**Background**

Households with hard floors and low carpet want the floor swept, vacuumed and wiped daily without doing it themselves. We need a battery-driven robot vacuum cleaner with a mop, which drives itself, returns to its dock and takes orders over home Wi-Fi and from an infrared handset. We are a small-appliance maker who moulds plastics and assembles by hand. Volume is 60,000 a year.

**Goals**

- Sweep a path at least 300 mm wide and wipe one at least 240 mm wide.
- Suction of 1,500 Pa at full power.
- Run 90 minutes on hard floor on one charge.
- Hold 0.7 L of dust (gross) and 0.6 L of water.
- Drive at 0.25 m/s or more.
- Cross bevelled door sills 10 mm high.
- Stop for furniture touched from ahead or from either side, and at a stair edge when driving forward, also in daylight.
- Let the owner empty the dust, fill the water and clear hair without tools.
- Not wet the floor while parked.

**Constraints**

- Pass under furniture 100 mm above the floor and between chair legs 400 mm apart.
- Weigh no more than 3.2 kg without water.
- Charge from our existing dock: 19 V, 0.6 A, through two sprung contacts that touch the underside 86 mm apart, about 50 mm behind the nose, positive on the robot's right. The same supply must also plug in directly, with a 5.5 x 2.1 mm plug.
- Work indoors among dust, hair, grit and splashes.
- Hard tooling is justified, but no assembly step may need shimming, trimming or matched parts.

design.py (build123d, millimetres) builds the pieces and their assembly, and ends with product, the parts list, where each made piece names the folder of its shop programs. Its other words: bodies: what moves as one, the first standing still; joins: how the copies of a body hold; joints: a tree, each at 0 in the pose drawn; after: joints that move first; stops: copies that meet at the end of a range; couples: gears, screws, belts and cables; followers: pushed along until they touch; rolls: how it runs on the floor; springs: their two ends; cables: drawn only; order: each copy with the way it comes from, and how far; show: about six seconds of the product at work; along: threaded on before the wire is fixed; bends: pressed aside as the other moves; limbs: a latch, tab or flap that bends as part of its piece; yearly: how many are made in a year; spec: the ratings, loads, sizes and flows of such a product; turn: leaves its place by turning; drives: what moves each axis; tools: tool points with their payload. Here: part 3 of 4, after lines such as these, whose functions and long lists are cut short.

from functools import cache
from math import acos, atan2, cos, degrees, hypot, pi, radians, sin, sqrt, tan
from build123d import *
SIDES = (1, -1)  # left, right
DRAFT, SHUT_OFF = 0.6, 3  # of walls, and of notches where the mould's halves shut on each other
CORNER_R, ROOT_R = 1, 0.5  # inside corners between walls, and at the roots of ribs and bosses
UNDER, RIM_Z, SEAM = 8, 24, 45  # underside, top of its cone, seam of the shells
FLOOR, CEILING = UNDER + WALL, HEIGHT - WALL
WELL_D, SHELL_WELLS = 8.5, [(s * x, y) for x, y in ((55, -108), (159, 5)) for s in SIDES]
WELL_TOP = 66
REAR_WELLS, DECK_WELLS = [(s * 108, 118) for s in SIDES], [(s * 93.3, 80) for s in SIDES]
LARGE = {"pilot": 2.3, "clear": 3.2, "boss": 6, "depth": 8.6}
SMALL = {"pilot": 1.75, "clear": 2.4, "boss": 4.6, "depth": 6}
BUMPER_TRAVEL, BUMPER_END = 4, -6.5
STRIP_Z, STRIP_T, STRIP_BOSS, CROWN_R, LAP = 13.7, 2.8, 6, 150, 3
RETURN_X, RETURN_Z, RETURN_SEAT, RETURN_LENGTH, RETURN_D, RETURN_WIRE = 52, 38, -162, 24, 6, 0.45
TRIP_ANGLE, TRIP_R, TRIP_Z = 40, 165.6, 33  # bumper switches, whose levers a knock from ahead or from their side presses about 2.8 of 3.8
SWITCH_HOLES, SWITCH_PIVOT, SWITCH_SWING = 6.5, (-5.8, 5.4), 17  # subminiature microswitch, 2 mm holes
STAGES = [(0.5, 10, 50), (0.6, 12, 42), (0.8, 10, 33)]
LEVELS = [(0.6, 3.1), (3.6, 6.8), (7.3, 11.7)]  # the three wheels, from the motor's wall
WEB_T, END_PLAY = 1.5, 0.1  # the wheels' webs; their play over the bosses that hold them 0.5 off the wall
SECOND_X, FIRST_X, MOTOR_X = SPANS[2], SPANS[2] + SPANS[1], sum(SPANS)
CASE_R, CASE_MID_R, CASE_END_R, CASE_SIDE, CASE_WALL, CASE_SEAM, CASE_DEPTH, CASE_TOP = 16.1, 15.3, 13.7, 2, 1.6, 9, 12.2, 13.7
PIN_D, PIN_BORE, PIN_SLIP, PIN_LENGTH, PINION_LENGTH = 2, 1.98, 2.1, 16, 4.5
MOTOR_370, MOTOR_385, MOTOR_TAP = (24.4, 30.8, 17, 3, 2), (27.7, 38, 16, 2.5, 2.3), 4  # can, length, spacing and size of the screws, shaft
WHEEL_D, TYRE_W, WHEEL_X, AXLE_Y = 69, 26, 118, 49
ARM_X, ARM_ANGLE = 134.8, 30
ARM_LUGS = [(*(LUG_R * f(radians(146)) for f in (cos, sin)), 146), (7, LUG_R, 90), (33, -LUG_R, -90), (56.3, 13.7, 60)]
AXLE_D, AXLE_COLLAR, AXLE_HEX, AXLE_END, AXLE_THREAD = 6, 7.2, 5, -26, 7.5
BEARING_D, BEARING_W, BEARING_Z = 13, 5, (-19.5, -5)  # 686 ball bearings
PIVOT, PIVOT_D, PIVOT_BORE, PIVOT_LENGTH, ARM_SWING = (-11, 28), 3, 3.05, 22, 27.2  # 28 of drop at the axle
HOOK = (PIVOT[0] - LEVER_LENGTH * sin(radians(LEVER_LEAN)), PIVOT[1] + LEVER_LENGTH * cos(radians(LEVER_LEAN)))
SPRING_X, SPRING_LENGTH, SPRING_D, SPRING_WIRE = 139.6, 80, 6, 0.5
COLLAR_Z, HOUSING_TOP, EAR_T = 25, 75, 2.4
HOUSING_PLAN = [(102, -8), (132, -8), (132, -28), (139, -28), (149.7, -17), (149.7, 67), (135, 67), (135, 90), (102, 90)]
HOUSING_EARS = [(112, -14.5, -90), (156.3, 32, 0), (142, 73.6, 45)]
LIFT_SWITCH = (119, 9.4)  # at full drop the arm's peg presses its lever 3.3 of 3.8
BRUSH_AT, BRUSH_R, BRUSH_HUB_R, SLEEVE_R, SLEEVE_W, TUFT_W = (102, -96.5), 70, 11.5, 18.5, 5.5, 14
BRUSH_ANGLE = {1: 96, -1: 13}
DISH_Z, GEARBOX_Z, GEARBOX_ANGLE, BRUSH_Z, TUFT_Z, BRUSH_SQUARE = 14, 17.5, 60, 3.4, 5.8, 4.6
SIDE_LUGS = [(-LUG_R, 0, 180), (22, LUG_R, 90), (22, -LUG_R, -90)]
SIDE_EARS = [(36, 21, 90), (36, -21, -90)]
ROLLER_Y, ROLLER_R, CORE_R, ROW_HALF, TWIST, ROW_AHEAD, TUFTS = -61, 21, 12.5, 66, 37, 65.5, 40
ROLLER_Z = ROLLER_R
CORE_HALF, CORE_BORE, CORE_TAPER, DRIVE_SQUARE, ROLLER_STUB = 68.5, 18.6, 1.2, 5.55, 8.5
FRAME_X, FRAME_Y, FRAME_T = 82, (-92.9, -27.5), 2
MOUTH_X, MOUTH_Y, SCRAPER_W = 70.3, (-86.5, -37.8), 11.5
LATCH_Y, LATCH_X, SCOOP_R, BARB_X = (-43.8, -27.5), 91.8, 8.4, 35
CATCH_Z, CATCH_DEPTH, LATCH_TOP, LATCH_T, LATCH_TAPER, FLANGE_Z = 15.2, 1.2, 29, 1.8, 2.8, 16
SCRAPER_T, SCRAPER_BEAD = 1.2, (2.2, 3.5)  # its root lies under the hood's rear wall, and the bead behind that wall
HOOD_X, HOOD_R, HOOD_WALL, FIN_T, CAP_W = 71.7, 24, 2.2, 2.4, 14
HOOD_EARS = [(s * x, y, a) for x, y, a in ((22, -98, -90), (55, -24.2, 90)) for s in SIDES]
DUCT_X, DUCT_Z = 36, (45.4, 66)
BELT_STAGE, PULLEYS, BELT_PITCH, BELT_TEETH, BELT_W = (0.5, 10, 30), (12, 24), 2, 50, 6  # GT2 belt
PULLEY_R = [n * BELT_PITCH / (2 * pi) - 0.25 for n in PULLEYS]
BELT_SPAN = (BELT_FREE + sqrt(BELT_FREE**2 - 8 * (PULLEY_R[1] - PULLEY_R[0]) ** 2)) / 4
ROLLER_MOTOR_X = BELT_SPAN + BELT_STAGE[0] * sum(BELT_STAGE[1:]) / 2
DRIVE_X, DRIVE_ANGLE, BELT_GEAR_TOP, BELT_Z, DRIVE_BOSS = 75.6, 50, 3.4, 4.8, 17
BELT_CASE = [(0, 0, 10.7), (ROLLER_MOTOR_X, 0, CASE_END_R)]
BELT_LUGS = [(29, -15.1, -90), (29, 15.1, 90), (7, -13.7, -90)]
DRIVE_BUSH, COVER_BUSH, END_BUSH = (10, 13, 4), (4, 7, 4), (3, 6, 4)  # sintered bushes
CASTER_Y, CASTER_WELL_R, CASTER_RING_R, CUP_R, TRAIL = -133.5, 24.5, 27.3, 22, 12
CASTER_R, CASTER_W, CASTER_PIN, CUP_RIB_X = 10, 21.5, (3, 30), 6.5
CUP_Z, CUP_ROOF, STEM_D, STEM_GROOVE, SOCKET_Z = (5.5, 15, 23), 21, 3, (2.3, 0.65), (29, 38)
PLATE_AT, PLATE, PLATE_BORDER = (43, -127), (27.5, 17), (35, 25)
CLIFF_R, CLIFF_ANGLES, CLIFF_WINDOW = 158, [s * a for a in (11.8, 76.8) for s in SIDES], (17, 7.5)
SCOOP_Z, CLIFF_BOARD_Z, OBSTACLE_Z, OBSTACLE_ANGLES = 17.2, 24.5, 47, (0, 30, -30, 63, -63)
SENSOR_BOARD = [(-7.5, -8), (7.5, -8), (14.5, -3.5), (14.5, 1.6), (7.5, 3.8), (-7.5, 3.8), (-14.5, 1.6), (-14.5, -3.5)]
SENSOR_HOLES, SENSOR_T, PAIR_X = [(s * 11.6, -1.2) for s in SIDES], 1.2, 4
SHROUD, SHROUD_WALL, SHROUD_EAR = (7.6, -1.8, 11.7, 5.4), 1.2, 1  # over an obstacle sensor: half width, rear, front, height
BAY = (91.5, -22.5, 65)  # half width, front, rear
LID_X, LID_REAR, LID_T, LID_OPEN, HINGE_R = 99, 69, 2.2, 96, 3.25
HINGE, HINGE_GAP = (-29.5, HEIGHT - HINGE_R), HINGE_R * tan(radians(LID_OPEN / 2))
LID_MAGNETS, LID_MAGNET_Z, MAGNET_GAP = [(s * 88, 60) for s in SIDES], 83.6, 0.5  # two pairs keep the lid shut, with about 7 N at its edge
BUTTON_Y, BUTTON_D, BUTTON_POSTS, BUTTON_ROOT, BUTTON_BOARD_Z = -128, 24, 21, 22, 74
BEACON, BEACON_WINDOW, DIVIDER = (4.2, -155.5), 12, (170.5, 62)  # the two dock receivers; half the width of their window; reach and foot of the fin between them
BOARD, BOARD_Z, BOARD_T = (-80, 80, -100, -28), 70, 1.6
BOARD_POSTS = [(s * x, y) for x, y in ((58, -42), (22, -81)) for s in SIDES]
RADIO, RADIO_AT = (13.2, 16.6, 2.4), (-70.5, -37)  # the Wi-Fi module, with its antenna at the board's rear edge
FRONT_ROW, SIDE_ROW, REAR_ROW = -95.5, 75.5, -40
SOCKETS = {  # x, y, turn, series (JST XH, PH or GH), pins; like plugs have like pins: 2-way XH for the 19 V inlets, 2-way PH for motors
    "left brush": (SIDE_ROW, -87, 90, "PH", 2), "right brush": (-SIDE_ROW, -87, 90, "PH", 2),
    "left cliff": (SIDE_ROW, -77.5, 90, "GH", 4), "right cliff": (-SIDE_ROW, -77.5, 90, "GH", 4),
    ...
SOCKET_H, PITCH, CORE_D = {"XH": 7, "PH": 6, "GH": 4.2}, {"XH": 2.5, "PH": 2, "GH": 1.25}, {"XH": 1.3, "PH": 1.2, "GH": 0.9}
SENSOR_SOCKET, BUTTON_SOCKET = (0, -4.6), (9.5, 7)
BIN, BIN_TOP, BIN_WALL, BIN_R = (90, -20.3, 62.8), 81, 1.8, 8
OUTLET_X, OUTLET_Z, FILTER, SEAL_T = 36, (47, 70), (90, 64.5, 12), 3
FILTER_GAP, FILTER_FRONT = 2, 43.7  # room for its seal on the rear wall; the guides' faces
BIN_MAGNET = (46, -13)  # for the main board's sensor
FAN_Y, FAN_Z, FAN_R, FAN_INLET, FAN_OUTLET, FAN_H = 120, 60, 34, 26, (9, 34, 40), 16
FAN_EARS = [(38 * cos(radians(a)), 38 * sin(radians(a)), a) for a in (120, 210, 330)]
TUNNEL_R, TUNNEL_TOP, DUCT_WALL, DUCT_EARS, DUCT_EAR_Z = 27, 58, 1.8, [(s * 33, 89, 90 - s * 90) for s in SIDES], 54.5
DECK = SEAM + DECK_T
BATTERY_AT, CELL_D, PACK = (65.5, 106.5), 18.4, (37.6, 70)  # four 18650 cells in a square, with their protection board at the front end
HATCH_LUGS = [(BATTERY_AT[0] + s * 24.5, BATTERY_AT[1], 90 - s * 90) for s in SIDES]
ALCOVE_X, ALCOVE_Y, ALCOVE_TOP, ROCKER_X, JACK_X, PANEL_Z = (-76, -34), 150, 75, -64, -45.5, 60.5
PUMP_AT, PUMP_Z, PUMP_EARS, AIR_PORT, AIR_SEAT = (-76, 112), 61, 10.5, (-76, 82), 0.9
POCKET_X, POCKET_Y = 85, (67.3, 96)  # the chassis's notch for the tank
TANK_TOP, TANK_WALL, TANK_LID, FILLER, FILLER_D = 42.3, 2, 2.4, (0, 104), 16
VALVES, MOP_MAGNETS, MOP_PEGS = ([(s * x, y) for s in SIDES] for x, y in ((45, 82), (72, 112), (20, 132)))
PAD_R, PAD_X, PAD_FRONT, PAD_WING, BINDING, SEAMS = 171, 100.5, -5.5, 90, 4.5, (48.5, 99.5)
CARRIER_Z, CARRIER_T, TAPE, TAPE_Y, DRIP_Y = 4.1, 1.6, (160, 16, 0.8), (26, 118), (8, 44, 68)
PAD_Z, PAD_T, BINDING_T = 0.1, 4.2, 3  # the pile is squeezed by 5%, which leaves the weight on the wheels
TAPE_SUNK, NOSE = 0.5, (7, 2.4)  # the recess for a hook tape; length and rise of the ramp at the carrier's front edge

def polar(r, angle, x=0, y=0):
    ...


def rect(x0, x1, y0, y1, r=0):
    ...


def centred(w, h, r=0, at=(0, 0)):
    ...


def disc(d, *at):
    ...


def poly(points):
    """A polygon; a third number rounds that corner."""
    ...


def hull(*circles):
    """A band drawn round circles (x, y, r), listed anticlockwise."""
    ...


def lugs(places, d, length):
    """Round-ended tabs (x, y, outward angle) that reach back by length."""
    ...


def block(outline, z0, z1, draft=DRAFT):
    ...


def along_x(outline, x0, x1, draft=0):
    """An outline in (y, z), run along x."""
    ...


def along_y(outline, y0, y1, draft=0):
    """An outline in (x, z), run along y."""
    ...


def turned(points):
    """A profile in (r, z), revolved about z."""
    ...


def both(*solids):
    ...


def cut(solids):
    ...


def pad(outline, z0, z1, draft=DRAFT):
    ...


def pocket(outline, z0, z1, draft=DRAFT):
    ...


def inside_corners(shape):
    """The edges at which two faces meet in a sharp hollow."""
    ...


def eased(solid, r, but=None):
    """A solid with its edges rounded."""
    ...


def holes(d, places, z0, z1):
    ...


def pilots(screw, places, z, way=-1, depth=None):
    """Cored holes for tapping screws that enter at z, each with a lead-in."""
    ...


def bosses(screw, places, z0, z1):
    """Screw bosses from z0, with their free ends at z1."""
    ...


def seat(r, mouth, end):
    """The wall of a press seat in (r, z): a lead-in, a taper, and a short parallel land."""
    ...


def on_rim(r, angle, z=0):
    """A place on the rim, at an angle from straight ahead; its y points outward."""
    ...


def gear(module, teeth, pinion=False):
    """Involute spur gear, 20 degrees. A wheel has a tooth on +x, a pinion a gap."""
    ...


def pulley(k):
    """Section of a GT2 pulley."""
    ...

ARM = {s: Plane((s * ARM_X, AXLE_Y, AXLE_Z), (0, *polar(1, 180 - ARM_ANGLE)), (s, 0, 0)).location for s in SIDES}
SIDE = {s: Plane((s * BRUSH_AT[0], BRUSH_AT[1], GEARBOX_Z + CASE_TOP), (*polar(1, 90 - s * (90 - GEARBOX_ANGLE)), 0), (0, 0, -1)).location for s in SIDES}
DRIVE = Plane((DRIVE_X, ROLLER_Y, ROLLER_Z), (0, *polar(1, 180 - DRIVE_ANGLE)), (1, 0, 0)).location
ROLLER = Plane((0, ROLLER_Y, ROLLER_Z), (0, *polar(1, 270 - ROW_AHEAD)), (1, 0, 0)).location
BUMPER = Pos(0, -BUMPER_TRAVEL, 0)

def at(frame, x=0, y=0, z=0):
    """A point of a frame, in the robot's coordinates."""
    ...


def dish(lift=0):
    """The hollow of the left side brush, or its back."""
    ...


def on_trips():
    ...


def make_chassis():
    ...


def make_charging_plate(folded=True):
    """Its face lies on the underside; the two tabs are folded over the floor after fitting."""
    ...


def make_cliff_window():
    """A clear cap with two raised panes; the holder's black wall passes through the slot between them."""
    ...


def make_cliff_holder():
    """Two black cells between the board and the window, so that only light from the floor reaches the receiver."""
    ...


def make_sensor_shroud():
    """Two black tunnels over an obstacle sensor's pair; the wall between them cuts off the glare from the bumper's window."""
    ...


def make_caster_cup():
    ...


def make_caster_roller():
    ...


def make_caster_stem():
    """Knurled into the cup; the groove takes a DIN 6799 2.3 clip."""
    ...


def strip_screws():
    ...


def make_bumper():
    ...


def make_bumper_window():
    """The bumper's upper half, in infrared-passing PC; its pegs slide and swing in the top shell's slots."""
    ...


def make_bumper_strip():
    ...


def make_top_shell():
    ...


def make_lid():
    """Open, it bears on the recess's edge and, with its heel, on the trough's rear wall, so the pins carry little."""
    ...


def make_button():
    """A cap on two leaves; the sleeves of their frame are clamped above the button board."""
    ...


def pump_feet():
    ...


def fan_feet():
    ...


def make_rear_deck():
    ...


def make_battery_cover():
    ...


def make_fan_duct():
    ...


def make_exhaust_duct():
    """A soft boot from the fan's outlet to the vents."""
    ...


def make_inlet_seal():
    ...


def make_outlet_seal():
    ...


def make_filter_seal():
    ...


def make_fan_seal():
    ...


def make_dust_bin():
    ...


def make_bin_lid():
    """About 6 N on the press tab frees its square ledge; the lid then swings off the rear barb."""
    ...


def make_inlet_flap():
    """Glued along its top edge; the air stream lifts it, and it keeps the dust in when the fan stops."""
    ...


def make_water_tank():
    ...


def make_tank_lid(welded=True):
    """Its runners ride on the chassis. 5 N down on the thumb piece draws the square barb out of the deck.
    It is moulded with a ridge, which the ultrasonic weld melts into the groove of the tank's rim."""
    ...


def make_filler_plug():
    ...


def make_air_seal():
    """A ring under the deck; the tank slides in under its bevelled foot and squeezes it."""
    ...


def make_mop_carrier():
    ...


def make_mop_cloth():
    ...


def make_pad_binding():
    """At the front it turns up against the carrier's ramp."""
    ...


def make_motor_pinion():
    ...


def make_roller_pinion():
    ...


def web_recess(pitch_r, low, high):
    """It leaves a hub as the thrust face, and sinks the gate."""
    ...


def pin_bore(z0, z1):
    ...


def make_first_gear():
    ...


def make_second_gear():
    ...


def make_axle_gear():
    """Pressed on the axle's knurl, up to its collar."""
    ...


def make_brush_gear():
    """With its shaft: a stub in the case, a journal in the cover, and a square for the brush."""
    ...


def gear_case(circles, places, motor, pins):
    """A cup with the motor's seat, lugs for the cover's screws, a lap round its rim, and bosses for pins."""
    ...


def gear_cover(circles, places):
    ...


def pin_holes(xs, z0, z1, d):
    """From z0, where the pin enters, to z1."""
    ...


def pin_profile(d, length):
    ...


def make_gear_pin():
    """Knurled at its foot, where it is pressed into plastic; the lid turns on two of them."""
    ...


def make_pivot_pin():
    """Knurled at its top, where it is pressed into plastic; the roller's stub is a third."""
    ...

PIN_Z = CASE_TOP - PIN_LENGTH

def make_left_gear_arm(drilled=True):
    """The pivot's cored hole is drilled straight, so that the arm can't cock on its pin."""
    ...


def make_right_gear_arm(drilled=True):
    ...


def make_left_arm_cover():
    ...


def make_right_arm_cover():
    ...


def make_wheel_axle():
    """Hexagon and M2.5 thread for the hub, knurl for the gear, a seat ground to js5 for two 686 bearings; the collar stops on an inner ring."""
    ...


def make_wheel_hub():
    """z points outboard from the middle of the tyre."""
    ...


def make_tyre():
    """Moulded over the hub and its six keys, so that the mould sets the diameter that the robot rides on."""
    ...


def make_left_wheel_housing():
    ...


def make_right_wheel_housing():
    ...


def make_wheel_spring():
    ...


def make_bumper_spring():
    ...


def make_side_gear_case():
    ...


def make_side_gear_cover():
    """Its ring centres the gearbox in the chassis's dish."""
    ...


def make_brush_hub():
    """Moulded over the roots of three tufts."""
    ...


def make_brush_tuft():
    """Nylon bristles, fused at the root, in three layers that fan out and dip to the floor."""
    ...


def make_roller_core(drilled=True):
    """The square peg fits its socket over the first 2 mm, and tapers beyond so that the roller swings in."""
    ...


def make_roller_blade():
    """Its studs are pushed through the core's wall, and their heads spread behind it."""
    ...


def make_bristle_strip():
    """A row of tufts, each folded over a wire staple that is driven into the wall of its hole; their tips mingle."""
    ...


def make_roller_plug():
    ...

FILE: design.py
def slot_plan(width, grow=0):
    """A U, open downward, about the roller's axis in (y, z)."""
    r = width / 2 + grow
    return hull((ROLLER_Y, ROLLER_Z, r), (ROLLER_Y, ROLLER_Z - 20, r + 20 * sin(radians(SHUT_OFF)))) & rect(-200, 0, UNDER + FRAME_T, 100)


def cap_foot(top):
    """The end cap's lowest 3 mm, where its flange changes sides."""
    return block(rect(-20, 20, -20, UNDER + FRAME_T + 3.1 - ROLLER_Z), -1.3, top, SHUT_OFF)


def make_roller_end_cap():
    """Slides up into the hood's end wall; z runs outward from that wall's inner face."""
    r, centre = END_BUSH[1] / 2 - 0.04, Pos(-ROLLER_Y, -ROLLER_Z)
    plate, flange, foot = centre * slot_plan(CAP_W, -0.2), centre * slot_plan(CAP_W, 2), cap_foot(HOOD_WALL + 2)
    with BuildPart() as p:
        add(block(flange, -1.3, -0.3) - foot)
        add(block(plate, -0.3, HOOD_WALL + 0.3) - foot)
        add(block(centre * slot_plan(CAP_W, -0.1), HOOD_WALL + 0.3, -0.3) & foot)
        add(block(flange, HOOD_WALL + 0.3, HOOD_WALL + 1.3) & foot)
        pad(disc(9.4), HOOD_WALL, 7)
        cut(turned([(0, -1.3), *seat(r, -1.3, END_BUSH[2] - 1.4), (2.1, END_BUSH[2] - 1.4), (2, 5.6), (0, 5.6)]))
    return p.part


def hood_arch(grow=0):
    y, foot = ROLLER_Y - 1, UNDER + FRAME_T - 5
    return along_x(hull((y, ROLLER_Z, HOOD_R + grow), (y - HOOD_R - 0.4, foot, 1 + grow), (y + HOOD_R + 4, foot, 1 + grow)), -100, 100)


def chimney(grow=0):
    x = DUCT_X - HOOD_WALL + grow
    return block(rect(-x, x, ROLLER_Y + 3 - grow, ROLLER_Y + HOOD_R - 1.6 + grow), ROLLER_Z + 2, DUCT_Z[1] - HOOD_WALL + grow)


def roller_chamber(grow=0):
    x = HOOD_X + grow
    return hood_arch(grow) & block(rect(-x, x, -120, 0), UNDER + FRAME_T, 60)


def spout_bore():
    x = DUCT_X - 2.6
    return along_y(rect(-x, x, DUCT_Z[0] + 2.2, DUCT_Z[1] - 2.4, 1.5), BAY[1] + 1, ROLLER_Y + HOOD_R - 3, DRAFT)


def drive_screws():
    return [at(DRIVE, x, y)[1:] for x, y, _ in BELT_LUGS[:2]]


def fin_x(z):
    """The outer face of the hood's drafted end wall."""
    return HOOD_X + HOOD_WALL - (z - FLANGE_Z) * tan(radians(DRAFT))


def hood_slots():
    """In the end walls: for the belt case's boss, and for the roller's end cap."""
    x = HOOD_X + HOOD_WALL + 1
    return [along_x(slot_plan(DRIVE_BOSS, 0.1), HOOD_X - 2, x), along_x(slot_plan(CAP_W), -x, 2 - HOOD_X)]

def make_roller_hood():
    base, x, end = UNDER + FRAME_T, HOOD_X + HOOD_WALL, BAY[1] + 0.4
    with BuildPart() as p:
        # Arch, flange and skirt, cut to length between the drafted end faces
        add(hood_arch(HOOD_WALL) & block(rect(-100, 100, -120, 0), FLANGE_Z, 60, 0))
        pad(rect(-100, 100, FRAME_Y[0] - 1.4, BAY[1] - 5.2), FLANGE_Z, FLANGE_Z + 2, 0)
        pad(rect(-90, 90, MOUTH_Y[0] - 2.8, MOUTH_Y[1] + 6), FLANGE_Z, base)
        fillet(inside_corners(p.part), CORNER_R)
        add(block(rect(-x, x, -120, 0), FLANGE_Z, 60) + block(rect(-x, x, -120, 0), FLANGE_Z, base), mode=Mode.INTERSECT)
        # Chimney, and posts for the main board
        add(chimney(HOOD_WALL))
        fillet(inside_corners(p.part).sort_by(Axis.Y)[0], CORNER_R)
        bosses(LARGE, BOARD_POSTS, ROLLER_Z + 10, BOARD_Z)
        fillet(p.edges(Select.NEW), ROOT_R)
        pad(lugs(HOOD_EARS, 7, 8), FLANGE_Z + 2, FLANGE_Z + 4, 0)
        # Fin for the gear case, and spout to the bin
        (y0, z0), (y1, z1) = drive_screws()
        fin = poly([(y0 + 4, z0 + 3.5), (y0 - 2.5, z0 + 3.5), (y0 - 6, 42), (y1 + 6, z1 + 3.2), (y1 - 3.2, z1 + 3.2), (y1 - 3.8, FLANGE_Z + 1), (y0 + 8, FLANGE_Z + 1)])
        add(along_x(fin, 60, 80) & block(rect(x - FIN_T, x, -120, 0), FLANGE_Z, 70))
        spout = block(rect(0.3 - DUCT_X, DUCT_X - 0.3, ROLLER_Y + HOOD_R - 2, end), *DUCT_Z)
        add(spout - along_x(poly([(end - 20, DUCT_Z[0]), (end + 1, DUCT_Z[0]), (end + 1, DUCT_Z[0] + 0.3)]), -50, 50))
        fillet(inside_corners(p.part).sort_by(SortBy.LENGTH)[-1], CORNER_R)
        cut([eased(roller_chamber(), CORNER_R, base), eased(chimney(), CORNER_R), spout_bore()])
        cut(hood_slots())
        pocket(rect(-MOUTH_X, MOUTH_X, MOUTH_Y[1], FRAME_Y[1]), base, base + SCRAPER_T + 0.1, 0)  # the rear wall holds the scraper's root down
        cut([along_x(disc(SMALL["clear"], s), x - 3, x + 1) for s in drive_screws()])
        holes(LARGE["clear"], HOOD_EARS, FLANGE_Z + 2, FLANGE_Z + 4)
        pilots(LARGE, BOARD_POSTS, BOARD_Z, depth=20)
        pocket(disc(3.6, *BOARD_POSTS), ROLLER_Z + 10, BOARD_Z - 22)  # cores the posts' feet
    return p.part


def latch_width():
    """The rear edge leans forward, so that the frame swings out about its front barbs."""
    (front, rear), top = LATCH_Y, LATCH_TOP + 1
    return along_x(poly([(front, UNDER), (rear, UNDER), (rear - LATCH_TAPER, top), (front + (top - UNDER) * tan(radians(SHUT_OFF)), top)]), HOOD_X, LATCH_X + 8)


def catch_width(top):
    """It tapers up from the gap in the latch's foot."""
    middle = sum(LATCH_Y) / 2
    return block(rect(LATCH_X - 4 + 0.3, LATCH_X + CATCH_DEPTH + 1, middle - 3.2, middle + 3.2), UNDER, top, SHUT_OFF)


def make_roller_frame():
    top, x = UNDER + FRAME_T, FRAME_X
    outline = rect(-x, x, *FRAME_Y)
    with BuildPart() as p:
        pad(outline, UNDER, top, 0)
        pad(rect(-72, 72, FRAME_Y[0], FRAME_Y[0] + 1.5) + rect(-72, 72, FRAME_Y[1] - 1.5, FRAME_Y[1]), top, FLANGE_Z - 1)
        add(both(dish(FRAME_T) & block(rect(HOOD_X + 3, x, FRAME_Y[0], -70), UNDER + 0.5, FLANGE_Z)))
        # Barbs at the front edge, and a U-shaped latch at each end
        barb = poly([(FRAME_Y[0] + 1, FLOOR + 1), (FRAME_Y[0] - 1.05, FLOOR + 1), (FRAME_Y[0] - 1.05, FLOOR + 1.5), (FRAME_Y[0] + 1, FLANGE_Z - 1.5)])
        add(both(along_x(barb, BARB_X - 5.5, BARB_X + 5.5)))
        leg, t, tip = LATCH_X - 4, LATCH_T, LATCH_X + 0.1 + CATCH_DEPTH
        latch = poly([(x - t, top - 0.5), (x, top - 0.5), (x + 1, LATCH_TOP - t, 1.5), (leg - 1, LATCH_TOP - t, 1.5), (leg, UNDER), (LATCH_X - 0.6, UNDER, 0.6), (LATCH_X - 0.6, UNDER + 1.5), (leg + t, UNDER + 1.5), (leg + t - 1.1, LATCH_TOP, 3), (x - t + 1.1, LATCH_TOP, 3)])
        catch = poly([(leg + 0.5, UNDER + 1), (leg + t - 0.1, UNDER + 1), (leg + t + 0.05, CATCH_Z + 0.2), (tip, CATCH_Z + 0.2), (tip, CATCH_Z + 0.8), (leg + 0.2, CATCH_Z + 6.5)])
        middle = sum(LATCH_Y) / 2
        add(both((along_y(latch, -50, -20) & latch_width()) - block(rect(leg + t - 0.1, 100, middle - 3.2, middle + 3.2), UNDER, UNDER + 2, 0), along_y(catch, -50, -20) & catch_width(LATCH_TOP)))
        pocket(rect(-MOUTH_X, MOUTH_X, *MOUTH_Y), UNDER, top, 0)
        cut(both(dish()))
    return p.part


def scraper_top():
    """From its root on the frame down to its lip, in (y, z)."""
    y, top = MOUTH_Y[1], UNDER + FRAME_T
    return [(FRAME_Y[1] - 1.7, top + SCRAPER_T), (y - 1.2, top + SCRAPER_T), (y - 2.2, UNDER + 1), (y - SCRAPER_W, 2.2)]


def make_scraper():
    y, top, x = MOUTH_Y[1], UNDER + FRAME_T, MOUTH_X - 0.3
    lip, root, rear = (y - SCRAPER_W, 1.2), (y - 0.05, UNDER), scraper_top()[0][0]
    slope = degrees(atan2(root[1] - lip[1], root[0] - lip[0]))
    with BuildPart() as p:
        add(along_x(poly([*scraper_top(), lip, root, (y - 0.05, top + 0.05), (rear, top + 0.05)]), -x, x))
        pad(rect(-x, x, rear - SCRAPER_BEAD[0], rear), top + SCRAPER_T, top + SCRAPER_BEAD[1], 3)
        with Locations(Pos(0, *lip) * Rot(slope, 0, 0)):  # three beads along it, and short ribs at the lip
            add([along_x(poly([(d - 0.7, 0.1), (d, -0.3), (d + 0.7, 0.1)]), -x + 0.5, x - 0.5) for d in (5.5, 7.8, 10.1)])
            add([along_x(poly([(0.8, 0.1), (1.6, -0.3), (2.8, -0.3), (3.6, 0.1)]), 10.8 * k - 0.3, 10.8 * k + 0.3) for k in range(-6, 7)])
    return p.part


def make_belt_case():
    r, back = DRIVE_BUSH[1] / 2 - 0.04, -DRIVE_BUSH[2]
    with BuildPart() as p:
        gear_case(BELT_CASE, BELT_LUGS, MOTOR_385, [(BELT_SPAN, -1, LEVELS[0][0] - END_PLAY)])
        pad(disc(DRIVE_BOSS), -CASE_WALL, back - 0.8, 0)
        for lug, (_, z) in zip(BELT_LUGS, drive_screws()):  # feet that meet the hood's fin
            pad(disc(SMALL["boss"], lug), -CASE_WALL, fin_x(z) - DRIVE_X, 0)
            pilots(SMALL, [lug], fin_x(z) - DRIVE_X, 1, 5.8)
        holes(10.2, [(ROLLER_MOTOR_X, 0)], -CASE_WALL, 0)
        cut(turned([(0, 0), *seat(r, 0, back), (r - 1, back), (r - 1, back - 0.8), (0, back - 0.8)]))  # the bush is shut in between this lip and the pulley
        pin_holes([BELT_SPAN], LEVELS[0][0] - END_PLAY, -CASE_WALL, PIN_BORE)
        pilots(SMALL, BELT_LUGS, CASE_SEAM, depth=5.8)
    return p.part


def make_belt_cover():
    r, end = COVER_BUSH[1] / 2 - 0.04, CASE_DEPTH + COVER_BUSH[2]
    with BuildPart() as p:
        gear_cover(BELT_CASE, BELT_LUGS)
        pad(disc(5, (BELT_SPAN, 0)), CASE_TOP, CASE_TOP + 1.8, 0)
        pin_holes([BELT_SPAN], CASE_DEPTH, PIN_LENGTH - CASE_WALL + 0.1, PIN_SLIP)
        pad(disc(COVER_BUSH[1] + 3.8), CASE_TOP, end + 1.7)
        cut(turned([(0, CASE_DEPTH), *seat(r, CASE_DEPTH, end), (2.4, end), (2.4, end + 0.4), (0, end + 0.4)]))
    return p.part


def make_belt_gear():
    """Driven by the motor's pinion; its pulley drives the belt."""
    module, _, teeth = BELT_STAGE
    with BuildPart() as p:
        pad(gear(module, teeth), LEVELS[0][0], BELT_GEAR_TOP, 0)
        web_recess(module * teeth / 2, LEVELS[0][0], BELT_GEAR_TOP)
        pad(disc(2 * PULLEY_R[0] + 2.4), BELT_GEAR_TOP, BELT_Z - 0.3, 0)
        pad(pulley(0), BELT_Z - 0.3, CASE_DEPTH - 0.2)
        pin_bore(LEVELS[0][0], CASE_DEPTH - 0.2)
    return p.part


def make_roller_pulley():
    """Its hub and its stub each run in a bronze bush; the hub has the square socket for the roller."""
    r, end, top = DRIVE_BUSH[0] / 2 - 0.05, -DRIVE_BUSH[2] - 0.6, CASE_DEPTH - 0.2
    stub, tip = COVER_BUSH[0] / 2 - 0.05, CASE_DEPTH + COVER_BUSH[2]
    with BuildPart() as p:
        add(turned([(0, end), (r - 0.3, end), (r, end + 0.4), (r, 0.1), (6, 0.1), (6.1, BELT_Z - 1.4), (PULLEY_R[1] + 1, BELT_Z - 1.4), (PULLEY_R[1] + 1, BELT_Z - 0.3), (0, BELT_Z - 0.3)]))
        pad(pulley(1), BELT_Z - 0.3, top)
        cut(turned([(2.5, top), (5.1, top), (4.6, 2.4), (2.8, 2.4)]))
        add(turned([(0, top), (stub, top), (stub, tip - 0.3), (stub - 0.25, tip), (0, tip)]))
        pocket(centred(DRIVE_SQUARE + 0.25, DRIVE_SQUARE + 0.25, 0.4), end, 0.4)
    return p.part


# ---------------------------------------------------------------- circuit boards


def board(outline, thickness, d, places):
    with BuildPart() as p:
        pad(outline, 0, thickness, 0)
        holes(d, places, 0, thickness)
    return p.part


BUTTON_BOARD = (-BUTTON_POSTS - 4, BUTTON_POSTS + 4, -11, 11)


def make_main_board():
    return board(rect(*BOARD, 2), BOARD_T, LARGE["clear"], BOARD_POSTS)


def make_button_board():
    """Its tongue brings the dock receivers up to their window."""
    with BuildSketch() as outline:
        add(rect(*BUTTON_BOARD) + rect(-BEACON[0] - 6, BEACON[0] + 6, BEACON[1] - BUTTON_Y - 4.5, 0))
        fillet(outline.vertices(), 2)
    return board(outline.sketch, BOARD_T, SMALL["clear"], [(s * BUTTON_POSTS, 0) for s in SIDES])


def make_cliff_sensor_board():
    return board(poly(SENSOR_BOARD), SENSOR_T, SMALL["clear"], SENSOR_HOLES)


def make_obstacle_sensor_board():
    return board(poly(SENSOR_BOARD), SENSOR_T, SMALL["clear"], SENSOR_HOLES)


# ---------------------------------------------------------------- bought parts


def revolved(points):
    with BuildPart() as p:
        add(turned(points))
    return p.part


def make_screw(d, length, head, height, point):
    """Pan head with a cross recess."""
    with BuildPart() as p:
        add(turned([(0, -length), (d / 2 - point * 0.49, -length), (d / 2, point - length), (d / 2, 0), (head / 2, 0), (head / 2, height * 0.55), (head / 3.1, height), (0, height)]))
        pocket(centred(head * 0.5, 0.5) + centred(0.5, head * 0.5), height, height * 0.45, 0)
    return p.part


def make_dowel(d, length):
    return revolved(pin_profile(d, length))


def make_magnet(d, height):
    return revolved([(0, 0), (d / 2 - 0.2, 0), (d / 2, 0.2), (d / 2, height - 0.2), (d / 2 - 0.2, height), (0, height)])


def make_ring(bore, outside, width):
    return revolved([(bore / 2, 0), (outside / 2, 0), (outside / 2, width), (bore / 2, width)])


def make_e_clip():
    with BuildPart() as p:
        pad(disc(6) - disc(2.3) - poly([(0, -0.9), (4, -1.3), (4, 1.3), (0, 0.9)]), 0, 0.6, 0)
    return p.part


def make_motor(size, boss, encoder=False):
    """A brushed can motor: face on z = 0, shaft toward +z."""
    d, length, spacing, thread, shaft = size
    bore = shaft / 2 + 0.03
    with BuildPart() as p:
        add(turned([(bore, CASE_WALL), (boss / 2, CASE_WALL), (boss / 2, 0), (d / 2, 0, 0.8), (d / 2, -length, 0.8), (4, -length), (4, -length - 1.5), (bore, -length - 1.5)]))
        holes(thread, [(0, s * spacing / 2) for s in SIDES], 0, -MOTOR_TAP)
        if encoder:  # Hall board with its socket
            pad(disc(d - 1) - disc(8), -length, -length - 1.2, 0)
            pad(rect(7.4, 10.4, -4.5, 4.5) + centred(3, 1.5, at=(0, 8)) + centred(1.5, 3, at=(-8, 0)), -length - 1.2, -length - 4.4, 0)
        else:
            pad(centred(2, 0.5, at=(0, 9)) + centred(2, 0.5, at=(0, -9)), -length, -length - 3, 0)
    return p.part


def make_motor_shaft(size, encoder=False):
    length, d = size[1], size[4]
    with BuildPart() as p:
        pad(disc(d), -length - 1.5, CASE_WALL + PINION_LENGTH + 0.3, 0)
        # The pinion's seat, a tight land and a straight knurl; it is pressed on with the shaft's rear end on an anvil
        pad(disc(d + 0.012), CASE_WALL + 0.3, CASE_WALL + 1.4, 0)
        with PolarLocations(d / 2 - 0.05, 6):
            pad(disc(0.16), CASE_WALL + 1.6, CASE_WALL + PINION_LENGTH, 0)
        if encoder:
            pad(disc(d), -length - 1.5, -length - 2, 0)
            pad(disc(13), -length - 2, -length - 4.4, 0)
    return p.part


def make_belt():
    bands = [hull((0, 0, PULLEY_R[1] + t), (BELT_SPAN, 0, PULLEY_R[0] + t)) for t in (0.9, 0)]
    with BuildPart() as p:
        pad(bands[0] - bands[1], 0, BELT_W, 0)
    return p.part


def make_micro_switch():
    """Lying on its side, its lever toward +y."""
    with BuildPart() as p:
        pad(rect(-6.4, 6.4, -1.5, 5), 0, 5.8, 0)
        pad(Sketch([centred(0.9, 3.5, at=(x, -3.2)).face() for x in (-5.1, 0, 5.1)]), 2.6, 3.2, 0)
        holes(2, [(s * SWITCH_HOLES / 2, 0) for s in SIDES], 0, 5.8)
    return p.part


def make_switch_lever():
    with BuildPart() as p:
        pad(hull((*SWITCH_PIVOT, 0.38), (*polar(13, SWITCH_SWING, *SWITCH_PIVOT), 0.15)), 0.9, 4.9, 0)
    return p.part


def fan_scroll(inset=0):
    x0, x1, y = FAN_OUTLET
    return disc(2 * (FAN_R - inset)) + rect(x0 + inset, x1 - inset, 0, y + inset)


def make_fan():
    with BuildPart() as p:
        pad(fan_scroll(), 0, FAN_H, 0)
        pad(lugs(FAN_EARS, 7, 5), 0, 2, 0)
        pad(disc(28), FAN_H, FAN_H + 6, 0)
        pad(centred(34, 26, 3), FAN_H + 6, FAN_H + 7.2, 0)  # driver board
        pocket(fan_scroll(1.4), 1.4, FAN_H - 1.4, 0)
        holes(FAN_INLET, [(0, 0)], 0, 1.4)
        holes(3.06, [(0, 0)], 2, FAN_H + 5.5)
        holes(LARGE["clear"], FAN_EARS, 0, 2)
    return p.part


def make_fan_impeller():
    with BuildPart() as p:
        add(turned([(0, 8), (3, 8), (9, 12.8), (27, 12.8), (27, 13.8), (1.5, 13.8), (1.5, FAN_H + 5.4), (0, FAN_H + 5.4)]))
        pad(disc(54) - disc(FAN_INLET), 2.2, 3.2, 0)
        with BuildSketch() as blade:
            with BuildLine():
                ThreePointArc(polar(13.6, 0), polar(20, -27), polar(26.4, -48))
                offset(amount=0.45)
            make_face()
        with PolarLocations(0, 9):
            pad(blade.sketch, 3.2, 12.8, 0)
    return p.part


def make_battery():
    """The step in its front corner holds its socket, which comes out through the hatch with it."""
    with BuildPart() as p:
        add(along_y(rect(-PACK[0] / 2, PACK[0] / 2, 0, PACK[0], CELL_D / 2), -PACK[1] / 2, PACK[1] / 2))
        pocket(rect(5, PACK[0] / 2, -PACK[1] / 2, 4.5 - PACK[1] / 2), PACK[0], PACK[0] - 13, 0)
    return p.part


def make_pump():
    """Motor toward +y, nozzle toward -y."""
    with BuildPart() as p:
        add(Rot(-90, 0, 0) * turned([(0.7, -10), (0.7, -19), (1.3, -19), (1.5, -18.3), (1.5, -14), (6, -14), (6, 3), (5, 3), (5, 18), (0, 18), (0, -10)]))
        pad(hull((-PUMP_EARS, 0, 2.8), (PUMP_EARS, 0, 2.8)), -0.8, 0.7, 0)
        holes(SMALL["clear"], [(s * PUMP_EARS, 0) for s in SIDES], -0.8, 0.7)
    return p.part


def make_pump_tube():
    start, bend = PUMP_AT[1] - 14.5, 8
    with BuildPart() as p:
        with BuildLine():
            FilletPolyline((AIR_PORT[0], start, PUMP_Z), (*AIR_PORT, PUMP_Z), (*AIR_PORT, DECK + AIR_SEAT), radius=bend)
        with BuildSketch(Plane((AIR_PORT[0], start, PUMP_Z), z_dir=(0, -1, 0))):
            Circle(2)
            Circle(1.25, mode=Mode.SUBTRACT)
        sweep()
        holes(0.3, [(AIR_PORT[0], start - 6)], PUMP_Z, PUMP_Z + 2.5)  # bleed, so that air warming in the tank can't press water out
    return p.part


def make_drip_valve():
    return revolved([(0.4, 0.2), (1.6, 1.5), (1.6, 2.4), (3.04, 2.4), (3.04, 4.6), (4.2, 4.6), (4.2, 5.4), (1.5, 5.4), (1.2, 3), (0.3, 1.2), (0.3, 0.2)])


def make_hepa_filter():
    w, h, t = FILTER
    with BuildPart() as p:
        pad(centred(w, h) - centred(w - 6, h - 6), 0, t, 0)
        add([Pos(3 * k + 1.5, 0, t / 2 + 1) * Rot(0, 11 if k % 2 else -11, 0) * block(centred(0.4, h - 5), -4.5, 4.5, 0) for k in range(-14, 14)])
    return p.part


def make_mesh_filter():
    w, h, _ = FILTER
    with BuildPart() as p:
        pad(centred(w, h) - centred(w - 6, h - 6), 0, 2.4, 0)
        pad(Sketch([centred(w - 5, 1, at=(0, 3 * k)).face() for k in range(-9, 10)]), 1, 1.4, 0)
        pad(Sketch([centred(2, h - 5, at=(21 * k, 0)).face() for k in (-1, 0, 1)]), 0, 2.4, 0)
    return p.part


def make_rocker():
    with BuildPart() as p:
        pad(centred(21, 15), 0, 2, 0)
        pad(centred(19, 12.7), -11, 0, 0)
        pad(centred(0.8, 4.8, at=(3.5, 0)) + centred(0.8, 4.8, at=(-3.5, 0)), -17, -11, 0)
        add(along_y(poly([(-8.3, 2), (8.3, 2), (8.3, 5), (-8.3, 3)]), -5, 5))
    return p.part


def make_jack():
    return revolved([(0, -13), (3.25, -13), (3.25, -8), (4, -8), (4, 0), (5, 0), (5, 2), (2.85, 2), (2.85, -7), (1, -7), (1, 1), (0, 1)])


def make_jack_nut():
    with BuildPart() as p:
        with BuildSketch():
            RegularPolygon(6.5, 6, major_radius=False)
            Circle(4, mode=Mode.SUBTRACT)
        extrude(amount=4)
    return p.part


def make_strip(length, width, thickness):
    with BuildPart() as p:
        pad(centred(length, width), 0, thickness, 0)
    return p.part


# ---------------------------------------------------------------- places of the copies

FLIP, HANDS = Rot(180, 0, 0), {1: "left", -1: "right"}
FACE_FRONT, FACE_REAR = Rot(90, 0, 0), Rot(-90, 0, 0)
BUMPER_SWITCHES = [on_rim(TRIP_R, s * TRIP_ANGLE, TRIP_Z) for s in SIDES]
LIFT_SWITCHES = [Pos(*LIFT_SWITCH, HOUSING_TOP + 5.8) * FLIP, Pos(-LIFT_SWITCH[0], LIFT_SWITCH[1], HOUSING_TOP) * Rot(0, 0, 180)]
CLIFFS = [on_rim(CLIFF_R, a, CLIFF_BOARD_Z) for a in CLIFF_ANGLES]
OBSTACLES = [on_rim(CLIFF_R, a, OBSTACLE_Z) for a in OBSTACLE_ANGLES]
BRUSHES = [Pos(s * BRUSH_AT[0], BRUSH_AT[1]) * Rot(0, 0, BRUSH_ANGLE[s]) for s in SIDES]
ROLLER_TURN = 90 - ROW_AHEAD + DRIVE_ANGLE  # the pulley's socket stands square with the roller's peg


def train(frame, turn=0):
    """Places of a spur train's output gear, second gear, first gear and motor pinion."""
    places = []
    for x, (_, pinion, wheel) in zip((0, SECOND_X, FIRST_X, MOTOR_X), STAGES[::-1] + STAGES[:1]):
        places.append(frame * Pos(x, 0) * Rot(0, 0, turn))
        turn *= -wheel / pinion
    return places


# Left and right wheel, left and right side brush
FRAMES = [ARM[1], ARM[-1], SIDE[1], SIDE[-1]]
TRAINS = [train(ARM[s]) for s in SIDES] + [train(SIDE[s], 90 - s * (90 - GEARBOX_ANGLE) - BRUSH_ANGLE[s]) for s in SIDES]
MOTORS = [f * Pos(MOTOR_X, 0, -CASE_WALL) for f in FRAMES] + [DRIVE * Pos(ROLLER_MOTOR_X, 0, -CASE_WALL)]
WHEELS = [ARM[s] * Pos(0, 0, WHEEL_X - ARM_X) for s in SIDES]


def on_bin(y, way, z, depth=0):
    """A place on the bin's front (way -1) or rear wall, with z pointing out of it."""
    return Pos(0, y - way * ((BIN_TOP - z) * tan(radians(DRAFT)) + depth), z) * Rot(-way * (90 + DRAFT), 0, 0)


FLAP = on_bin(BIN[1], -1, sum(DUCT_Z) / 2, BIN_WALL + 0.5)


def seam_length(y):
    return 2 * (PAD_X - BINDING if y < PAD_WING else sqrt((PAD_R - BINDING) ** 2 - y * y) - 2) - 1


if __name__ == "__main__":
    large, small = make_screw(2.9, 9.5, 5.5, 2.4, 2.3), make_screw(2.2, 6.5, 4.2, 1.8, 1.8)
    motor_screw, roller_screw, hub_screw = make_screw(3, 5, 5.6, 2.4, 0.6), make_screw(2.5, 5, 5, 2.1, 0.6), make_screw(2.5, 8, 5, 2.1, 0.6)
    pin, pivot_pin, magnet = make_gear_pin(), make_pivot_pin(), make_magnet(6, 3)
    pinion, first_gear, second_gear = make_motor_pinion(), make_first_gear(), make_second_gear()
    switch, lever = make_micro_switch(), make_switch_lever()
    fan_at, filter_at = Pos(0, FAN_Y, FAN_Z), on_bin(BIN[2], 1, FLOOR + BIN_WALL + FILTER[1] / 2, BIN_WALL + FILTER_GAP) * Rot(0, 180, 0)
    caster_at, caster_axle = Pos(0, CASTER_Y), Pos(0, CASTER_Y - TRAIL, CASTER_R) * Rot(0, 90, 0)
    cap_at = Plane((-HOOD_X, ROLLER_Y, ROLLER_Z), (0, -1, 0), (-1, 0, 0)).location
    cover_z = CASE_SEAM + CASE_WALL

    def copies(piece, places):
        return [place * piece for place in places]

    def screws(screw, places, z, turn=Location()):
        return [Pos(*p[:2], z) * turn * screw for p in places]

    assembly = Compound(children=[
        Location() * make_chassis(),  # Chassis-1
        *copies(make_charging_plate(), [Pos(s * PLATE_AT[0], PLATE_AT[1], UNDER) for s in SIDES]),  # Charging plate
        *copies(make_cliff_window(), [on_rim(CLIFF_R, a) for a in CLIFF_ANGLES]),  # Cliff window
        *copies(make_cliff_holder(), [on_rim(CLIFF_R, a) for a in CLIFF_ANGLES]),  # Cliff holder
        *copies(make_cliff_sensor_board(), CLIFFS),  # Cliff sensor board
        *copies(small, [c * Pos(*SENSOR_HOLES[0], z) for places, z in ((CLIFFS, SENSOR_T), (OBSTACLES, SENSOR_T + SHROUD_EAR)) for c in places]),  # Sensor screw
        *copies(make_obstacle_sensor_board(), OBSTACLES),  # Obstacle sensor board
        *copies(make_sensor_shroud(), [c * Pos(0, 0, SENSOR_T) for c in OBSTACLES]),  # Sensor shroud
        caster_at * make_caster_cup(),  # Caster cup-1
        caster_at * make_caster_stem(),  # Caster stem-1
        caster_at * Pos(0, 0, SOCKET_Z[1] + 0.12) * make_e_clip(),  # Caster clip-1
        caster_axle * make_caster_roller(),  # Caster roller-1
        caster_axle * Pos(0, 0, -CASTER_PIN[1] / 2) * make_dowel(*CASTER_PIN),  # Caster pin-1
        ARM[1] * make_left_gear_arm(),  # Left gear arm-1
        ARM[-1] * make_right_gear_arm(),  # Right gear arm-1
        ARM[1] * make_left_arm_cover(),  # Left arm cover-1
        ARM[-1] * make_right_arm_cover(),  # Right arm cover-1
        *copies(small, [ARM[s] * Pos(x, s * y, cover_z) for s in SIDES for x, y, _ in ARM_LUGS]),  # Arm screw
        *copies(make_motor(MOTOR_370, 6.4, True), MOTORS[:2]),  # Wheel motor
        *copies(make_motor_shaft(MOTOR_370, True), MOTORS[:2]),  # Wheel motor shaft
        *copies(make_motor(MOTOR_370, 6.4), MOTORS[2:4]),  # Brush motor
        *copies(make_motor_shaft(MOTOR_370), MOTORS[2:4]),  # Brush motor shaft
        MOTORS[4] * make_motor(MOTOR_385, 10),  # Roller motor-1
        MOTORS[4] * make_motor_shaft(MOTOR_385),  # Roller motor shaft-1
        *copies(motor_screw, [m * Pos(0, s * MOTOR_370[2] / 2, CASE_WALL) for m in MOTORS[:4] for s in SIDES]),  # Motor screw, thread lock
        *copies(roller_screw, [MOTORS[4] * Pos(0, s * MOTOR_385[2] / 2, CASE_WALL) for s in SIDES]),  # Roller motor screw, nylon patch
        *copies(pinion, [t[3] * Pos(0, 0, 0.3) for t in TRAINS]),  # Motor pinion
        DRIVE * Pos(ROLLER_MOTOR_X, 0, 0.3) * make_roller_pinion(),  # Roller pinion-1
        *copies(first_gear, [t[2] for t in TRAINS]),  # First gear
        *copies(second_gear, [t[1] for t in TRAINS]),  # Second gear
        *copies(pin, [f * Pos(x, 0, PIN_Z) for f in FRAMES for x in (FIRST_X, SECOND_X)] + [DRIVE * Pos(BELT_SPAN, 0, -CASE_WALL)]),  # Gear pin
        *copies(make_axle_gear(), [t[0] for t in TRAINS[:2]]),  # Axle gear
        *copies(make_wheel_axle(), FRAMES[:2]),  # Wheel axle
        *copies(make_ring(8.6, BEARING_D, BEARING_W), [f * Pos(0, 0, z) for f in FRAMES[:2] for z in BEARING_Z]),  # Bearing outer ring
        *copies(make_ring(AXLE_D, 8.2, BEARING_W), [f * Pos(0, 0, z) for f in FRAMES[:2] for z in BEARING_Z]),  # Bearing inner ring
        *copies(make_wheel_hub(), WHEELS),  # Wheel hub
        *copies(make_tyre(), WHEELS),  # Tyre
        *copies(hub_screw, [f * Pos(0, 0, AXLE_END - 1.8) * FLIP for f in FRAMES[:2]]),  # Hub screw, nylon patch
        Location() * make_left_wheel_housing(),  # Left wheel housing-1
        Location() * make_right_wheel_housing(),  # Right wheel housing-1
        *copies(pivot_pin, [Pos(s * (HOUSING_PLAN[1][0] - 2.1), *PIVOT) * Rot(0, s * 90, 0) for s in SIDES]),  # Pivot pin
        *copies(make_wheel_spring(), [Pos(s * SPRING_X, HOOK[0] + 1.5, HOOK[1]) * FACE_REAR for s in SIDES]),  # Wheel spring
        *copies(switch, LIFT_SWITCHES),  # Lift switch
        *copies(lever, LIFT_SWITCHES),  # Lift switch lever
        *screws(large, [(s * x, y) for s in SIDES for x, y, _ in HOUSING_EARS], COLLAR_Z + EAR_T),  # Housing screw
        *copies(make_side_gear_case(), FRAMES[2:]),  # Side gear case
        *copies(make_side_gear_cover(), FRAMES[2:]),  # Side gear cover
        *copies(make_brush_gear(), [t[0] for t in TRAINS[2:]]),  # Brush gear
        *copies(small, [f * Pos(x, y, cover_z) for f in FRAMES[2:] for x, y, _ in SIDE_LUGS]),  # Side cover screw
        *copies(large, [f * Pos(x, y, -CASE_WALL) * FLIP for f in FRAMES[2:] for x, y, _ in SIDE_EARS]),  # Gearbox screw
        *copies(make_brush_hub(), BRUSHES),  # Brush hub

        *copies(make_brush_tuft(), [b * Rot(0, 0, 120 * k) for b in BRUSHES for k in range(3)]),  # Brush tuft
        Location() * make_roller_hood(),  # Roller hood-1
        *screws(large, HOOD_EARS, FLANGE_Z + 4),  # Hood screw
        DRIVE * make_belt_case(),  # Belt case-1
        DRIVE * make_belt_cover(),  # Belt cover-1
        *copies(small, [DRIVE * Pos(x, y, cover_z) for x, y, _ in BELT_LUGS]),  # Belt cover screw
        *copies(small, [Pos(2 * (HOOD_X + HOOD_WALL) - FIN_T - fin_x(z), y, z) * Rot(0, -90, 0) for y, z in drive_screws()]),  # Belt case screw
        DRIVE * Pos(BELT_SPAN, 0) * make_belt_gear(),  # Belt gear-1
        DRIVE * Rot(0, 0, ROLLER_TURN) * make_roller_pulley(),  # Roller pulley-1
        DRIVE * Pos(0, 0, BELT_Z) * make_belt(),  # Belt-1
        DRIVE * Pos(0, 0, -DRIVE_BUSH[2]) * make_ring(*DRIVE_BUSH),  # Drive bush-1
        DRIVE * Pos(0, 0, CASE_DEPTH) * make_ring(*COVER_BUSH),  # Cover bush-1
        ROLLER * make_roller_core(),  # Roller core-1
        *copies(make_roller_blade(), [ROLLER * Rot(0, 0, 120 * k) for k in range(3)]),  # Roller blade
        *copies(make_bristle_strip(), [ROLLER * Rot(0, 0, 60 + 120 * k) for k in range(3)]),  # Bristle strip
        ROLLER * make_roller_plug(),  # Roller plug-1
        ROLLER * Pos(0, 0, -CORE_HALF - ROLLER_STUB) * pivot_pin,  # Roller pin-1
        cap_at * make_roller_end_cap(),  # Roller end cap-1
        cap_at * Pos(0, 0, -1.4) * make_ring(END_BUSH[0] + 0.04, *END_BUSH[1:]),  # End bush-1
        Location() * make_roller_frame(),  # Roller frame-1
        Location() * make_scraper(),  # Scraper-1
        BUMPER * make_bumper(),  # Bumper-1
        BUMPER * make_bumper_window(),  # Bumper window-1
        BUMPER * make_bumper_strip(),  # Bumper strip-1
        *[BUMPER * screw for screw in screws(small, strip_screws(), STRIP_Z + 1.5, FLIP)],  # Strip screw
        *copies(make_bumper_spring(), [Pos(s * RETURN_X, RETURN_SEAT - BUMPER_TRAVEL, RETURN_Z) * FACE_REAR for s in SIDES]),  # Bumper spring
        *copies(switch, BUMPER_SWITCHES),  # Bumper switch
        *copies(lever, BUMPER_SWITCHES),  # Bumper switch lever
        *screws(make_screw(1.8, 9.5, 3.4, 1.5, 1.4), on_trips()[::2], TRIP_Z + 5.8),  # Switch screw
        Pos(0, 0, BOARD_Z) * make_main_board(),  # Main board-1
        Pos(*RADIO_AT, BOARD_Z + BOARD_T) * make_strip(*RADIO),  # Radio module-1
        *screws(large, BOARD_POSTS, BOARD_Z + BOARD_T),  # Board screw
        Location() * make_rear_deck(),  # Rear deck-1
        *screws(large, DECK_WELLS, SEAM - 2, FLIP),  # Deck screw
        Location() * make_fan_duct(),  # Fan duct-1
        *screws(large, DUCT_EARS, DUCT_EAR_Z + 2),  # Duct screw
        Pos(0, FAN_Y, TUNNEL_TOP) * make_fan_seal(),  # Fan seal-1
        fan_at * make_fan(),  # Fan-1
        fan_at * make_fan_impeller(),  # Fan impeller-1
        *screws(large, fan_feet(), FAN_Z + 2),  # Fan screw
        Location() * make_exhaust_duct(),  # Exhaust duct-1
        Pos(*PUMP_AT, PUMP_Z) * make_pump(),  # Pump-1
        *screws(small, pump_feet(), PUMP_Z + 0.7),  # Pump screw
        Location() * make_pump_tube(),  # Pump tube-1
        Pos(*AIR_PORT) * make_air_seal(),  # Air seal-1
        Pos(ROCKER_X, ALCOVE_Y, PANEL_Z) * FACE_REAR * Rot(0, 0, 90) * make_rocker(),  # Power switch-1
        Pos(JACK_X, ALCOVE_Y, PANEL_Z) * FACE_REAR * make_jack(),  # Charging jack-1
        Pos(JACK_X, ALCOVE_Y - 1.92, PANEL_Z) * FACE_FRONT * make_jack_nut(),  # Jack nut-1
        Pos(*BATTERY_AT, DECK) * make_battery(),  # Battery-1
        Location() * make_battery_cover(),  # Battery cover-1
        *screws(small, HATCH_LUGS, SEAM + 2, FLIP),  # Battery screw
        Location() * make_top_shell(),  # Top shell-1
        *screws(large, SHELL_WELLS + REAR_WELLS, WELL_TOP - 2, FLIP),  # Shell screw
        Location() * make_lid(),  # Lid-1
        *copies(pin, [Pos(s * (LID_X - 11), *HINGE) * Rot(0, s * 90, 0) for s in SIDES]),  # Lid pin
        Location() * make_button(),  # Button-1
        Pos(0, BUTTON_Y, BUTTON_BOARD_Z) * make_button_board(),  # Button board-1
        *screws(small, [(s * BUTTON_POSTS, BUTTON_Y) for s in SIDES], BUTTON_BOARD_Z, FLIP),  # Button screw
        Location() * make_dust_bin(),  # Dust bin-1
        Location() * make_bin_lid(),  # Bin lid-1
        Pos(*BIN_MAGNET, BIN_TOP + BIN_WALL - 3) * make_magnet(8, 3),  # Bin magnet-1
        *copies(magnet, [Pos(*m, LID_MAGNET_Z - MAGNET_GAP - 3) for m in LID_MAGNETS]),  # Catch magnet
        *copies(make_magnet(6, 2), [Pos(*m, LID_MAGNET_Z) for m in LID_MAGNETS]),  # Lid magnet
        FLAP * make_inlet_flap(),  # Inlet flap-1
        on_bin(BIN[1], -1, sum(DUCT_Z) / 2) * make_inlet_seal(),  # Inlet seal-1
        on_bin(BIN[2], 1, sum(OUTLET_Z) / 2) * make_outlet_seal(),  # Outlet seal-1
        filter_at * Pos(0, 0, -FILTER_GAP) * make_filter_seal(),  # Filter seal-1
        filter_at * make_hepa_filter(),  # HEPA filter-1
        filter_at * Pos(0, 0, FILTER[2] + 0.1) * make_mesh_filter(),  # Mesh filter-1
        Location() * make_water_tank(),  # Water tank-1
        Location() * make_tank_lid(),  # Tank lid-1
        Pos(*FILLER) * make_filler_plug(),  # Filler plug-1
        *copies(make_drip_valve(), [Pos(*v, UNDER) for v in VALVES]),  # Drip valve
        *copies(magnet, [Pos(*m, z) for z in (UNDER, UNDER - 3) for m in MOP_MAGNETS]),  # Mop magnet
        Location() * make_mop_carrier(),  # Mop carrier-1
        *copies(make_strip(*TAPE), [Pos(0, y, CARRIER_Z + TAPE_SUNK - TAPE[2]) for y in TAPE_Y]),  # Hook tape
        Pos(0, 0, PAD_Z) * make_mop_cloth(),  # Mop cloth-1
        Pos(0, 0, PAD_Z) * make_pad_binding(),  # Pad binding-1
        Pos(0, SEAMS[0]) * make_strip(seam_length(SEAMS[0]), 1, PAD_Z),  # Front seam-1
        Pos(0, SEAMS[1]) * make_strip(seam_length(SEAMS[1]), 1, PAD_Z),  # Rear seam-1
    ])


# ---------------------------------------------------------------- product

X, Y, Z = Vector(1, 0, 0), Vector(0, 1, 0), Vector(0, 0, 1)
MOTOR_SCREW, ROLLER_SCREW, HUB_SCREW = "Motor screw, thread lock", "Roller motor screw, nylon patch", "Hub screw, nylon patch"
BLACK, SATIN, WHITE = "black plastic", "#161618 plastic", "white plastic"


def made(name, material, finish, **more):
    return {name: {"folder": name.lower().replace(" ", "_"), "material": material, "finish": finish, **more}}


def bought(names, what, **more):
    return {name: {"bought": what, **more} for name in names.split(", ")}


def motor(name, what, size, grams, shaft=1, finish="zinc steel"):
    threads = [{"male": False, "d": size[3], "pitch": {3: 0.5, 2.5: 0.45}[size[3]], "from": [0, s * size[2] / 2, 0], "to": [0, s * size[2] / 2, -MOTOR_TAP]} for s in SIDES]
    return bought(name, what, finish=finish, material="steel", grams=grams - shaft, threads=threads) | bought(f"{name} shaft", what, finish="steel", material="steel", grams=shaft)


def nos(name, first, last=None):
    return [f"{name}-{k}" for k in range(first, (last or first) + 1)]


def ones(*names):
    return [f"{name}-1" for name in names]


def put(names, way=None, travel=100, **more):
    return {"put": [names] if isinstance(names, str) else names, **({"from": way, "travel": travel} if way else {}), **more}


def group(name, *steps):
    return {"group": name, "steps": list(steps)}


def hinge(name, on, point, axis, **more):
    return {"name": name, "type": "hinge", "on": on, "moves": name, "at": point, "axis": axis, **more}


def wire(d, colour, corners, end):
    """A core through its corners, each bent to a little over three diameters."""
    ways = [(b - a).normalized() for a, b in zip(corners, corners[1:])]
    through = [["frame", corners[0], ways[0]]]
    for corner, a, b in zip(corners[1:], ways, ways[1:]):
        back = 3.1 * d * tan(radians(a.get_angle(b)) / 2)
        through += [["frame", p, way] for p, way in ((corner - a * back, a), (corner + b * back, b)) if (p - through[-1][1]).length > 1]
    through = [t for t in through if (t[1] - corners[-1]).length > 1]
    return {"d": d, "finish": f"{colour} plastic", "through": through + [[end, corners[-1], ways[-1]]]}


def lead(socket, colours, across, *corners, end="frame"):
    """Cores side by side from a socket of the main board; across is their spacing at the far end."""
    _, _, turn, series, _ = SOCKETS[socket]
    colours, row, d = colours.split(), Vector(*polar(PITCH[series], turn)), CORE_D[series]
    points = [Vector(c) for c in (*rise(socket), *corners)]
    places = [k - (len(colours) - 1) / 2 for k in range(len(colours))]
    shifts = [row] * (len(points) - 2) + [Vector(across)] * 2
    return [wire(d, colour, [p + shift * k for p, shift in zip(points, shifts)], end) for k, colour in zip(places, colours)]


def rise(socket):
    """Out of a socket of the main board, up to where its lead turns."""
    x, y, _, series, _ = SOCKETS[socket]
    z = BOARD_Z + BOARD_T + SOCKET_H[series]
    return (x, y, z), (x, y, z + 4.5)


def dive(socket, z):
    """Over the main board's front edge and down to z."""
    x, y, top = rise(socket)[1]
    return (x, y - 10, top), (x, y - 10, z)


def sensor_lead(socket, place, over=None):
    x, y, z = at(place, *SENSOR_SOCKET, SENSOR_T + SOCKET_H["GH"])
    way = dive(socket, over) if over else ()
    return lead(socket, "red yellow black white", place.x_axis.direction * PITCH["GH"], *way, (x, y, over or rise(socket)[1][2]), (x, y, z))


def rear_lead(socket, colours, x, z, across, *corners):
    """Sideways off the main board, and back over a wheel housing."""
    return lead(socket, colours, across, (x * 0.8, REAR_ROW - 8, rise(socket)[1][2]), (x, REAR_ROW + 4, z), (x, POCKET_Y[1], z), *corners)


bodies, joints, couples, followers, joins, order, cables = {"frame": ["Chassis-1"]}, [], [], [], [], [], []


def spur_train(n, name, on, case, cover, output, maker, screws):
    """Lists the nth gearbox's gears and motor, and gives the steps that build it."""
    frame, motor_no = FRAMES[n - 1], (n - 1) % 2 + 1
    up = frame.z_axis.direction
    pinion, first, second = f"Motor pinion-{n}", f"First gear-{n}", f"Second gear-{n}"
    shaft, pins = f"{maker} shaft-{motor_no}", nos("Gear pin", 2 * n - 1, 2 * n)
    driver, driver_copy = name, output
    for stage, x, members, (_, small, big) in zip(("second gear", "first gear", "motor"), (SECOND_X, FIRST_X, MOTOR_X), ([second], [first], [pinion, shaft]), STAGES[::-1]):
        body = f"{name} {stage}"
        bodies[body] = members
        joints.append(hinge(body, on, at(frame, x), up))
        couples.append({"follows": body, "drive": driver, "ratio": -big / small, "between": [members[0], driver_copy]})
        driver, driver_copy = body, members[0]
    joins.extend([[pinion, shaft, "press"], *[[pin, case, "press"] for pin in pins]])
    order.append(group(f"{name} motor", put([f"{maker}-{motor_no}", shaft]), put(pinion, up, 10)))
    steps = [put(f"@{name} motor", -up, 20), put(nos(MOTOR_SCREW, 2 * n - 1, 2 * n), up, 20), put(pins, up, 20)]
    return steps + [put(copy, up, 40) for copy in (first, second, output, cover, screws)]
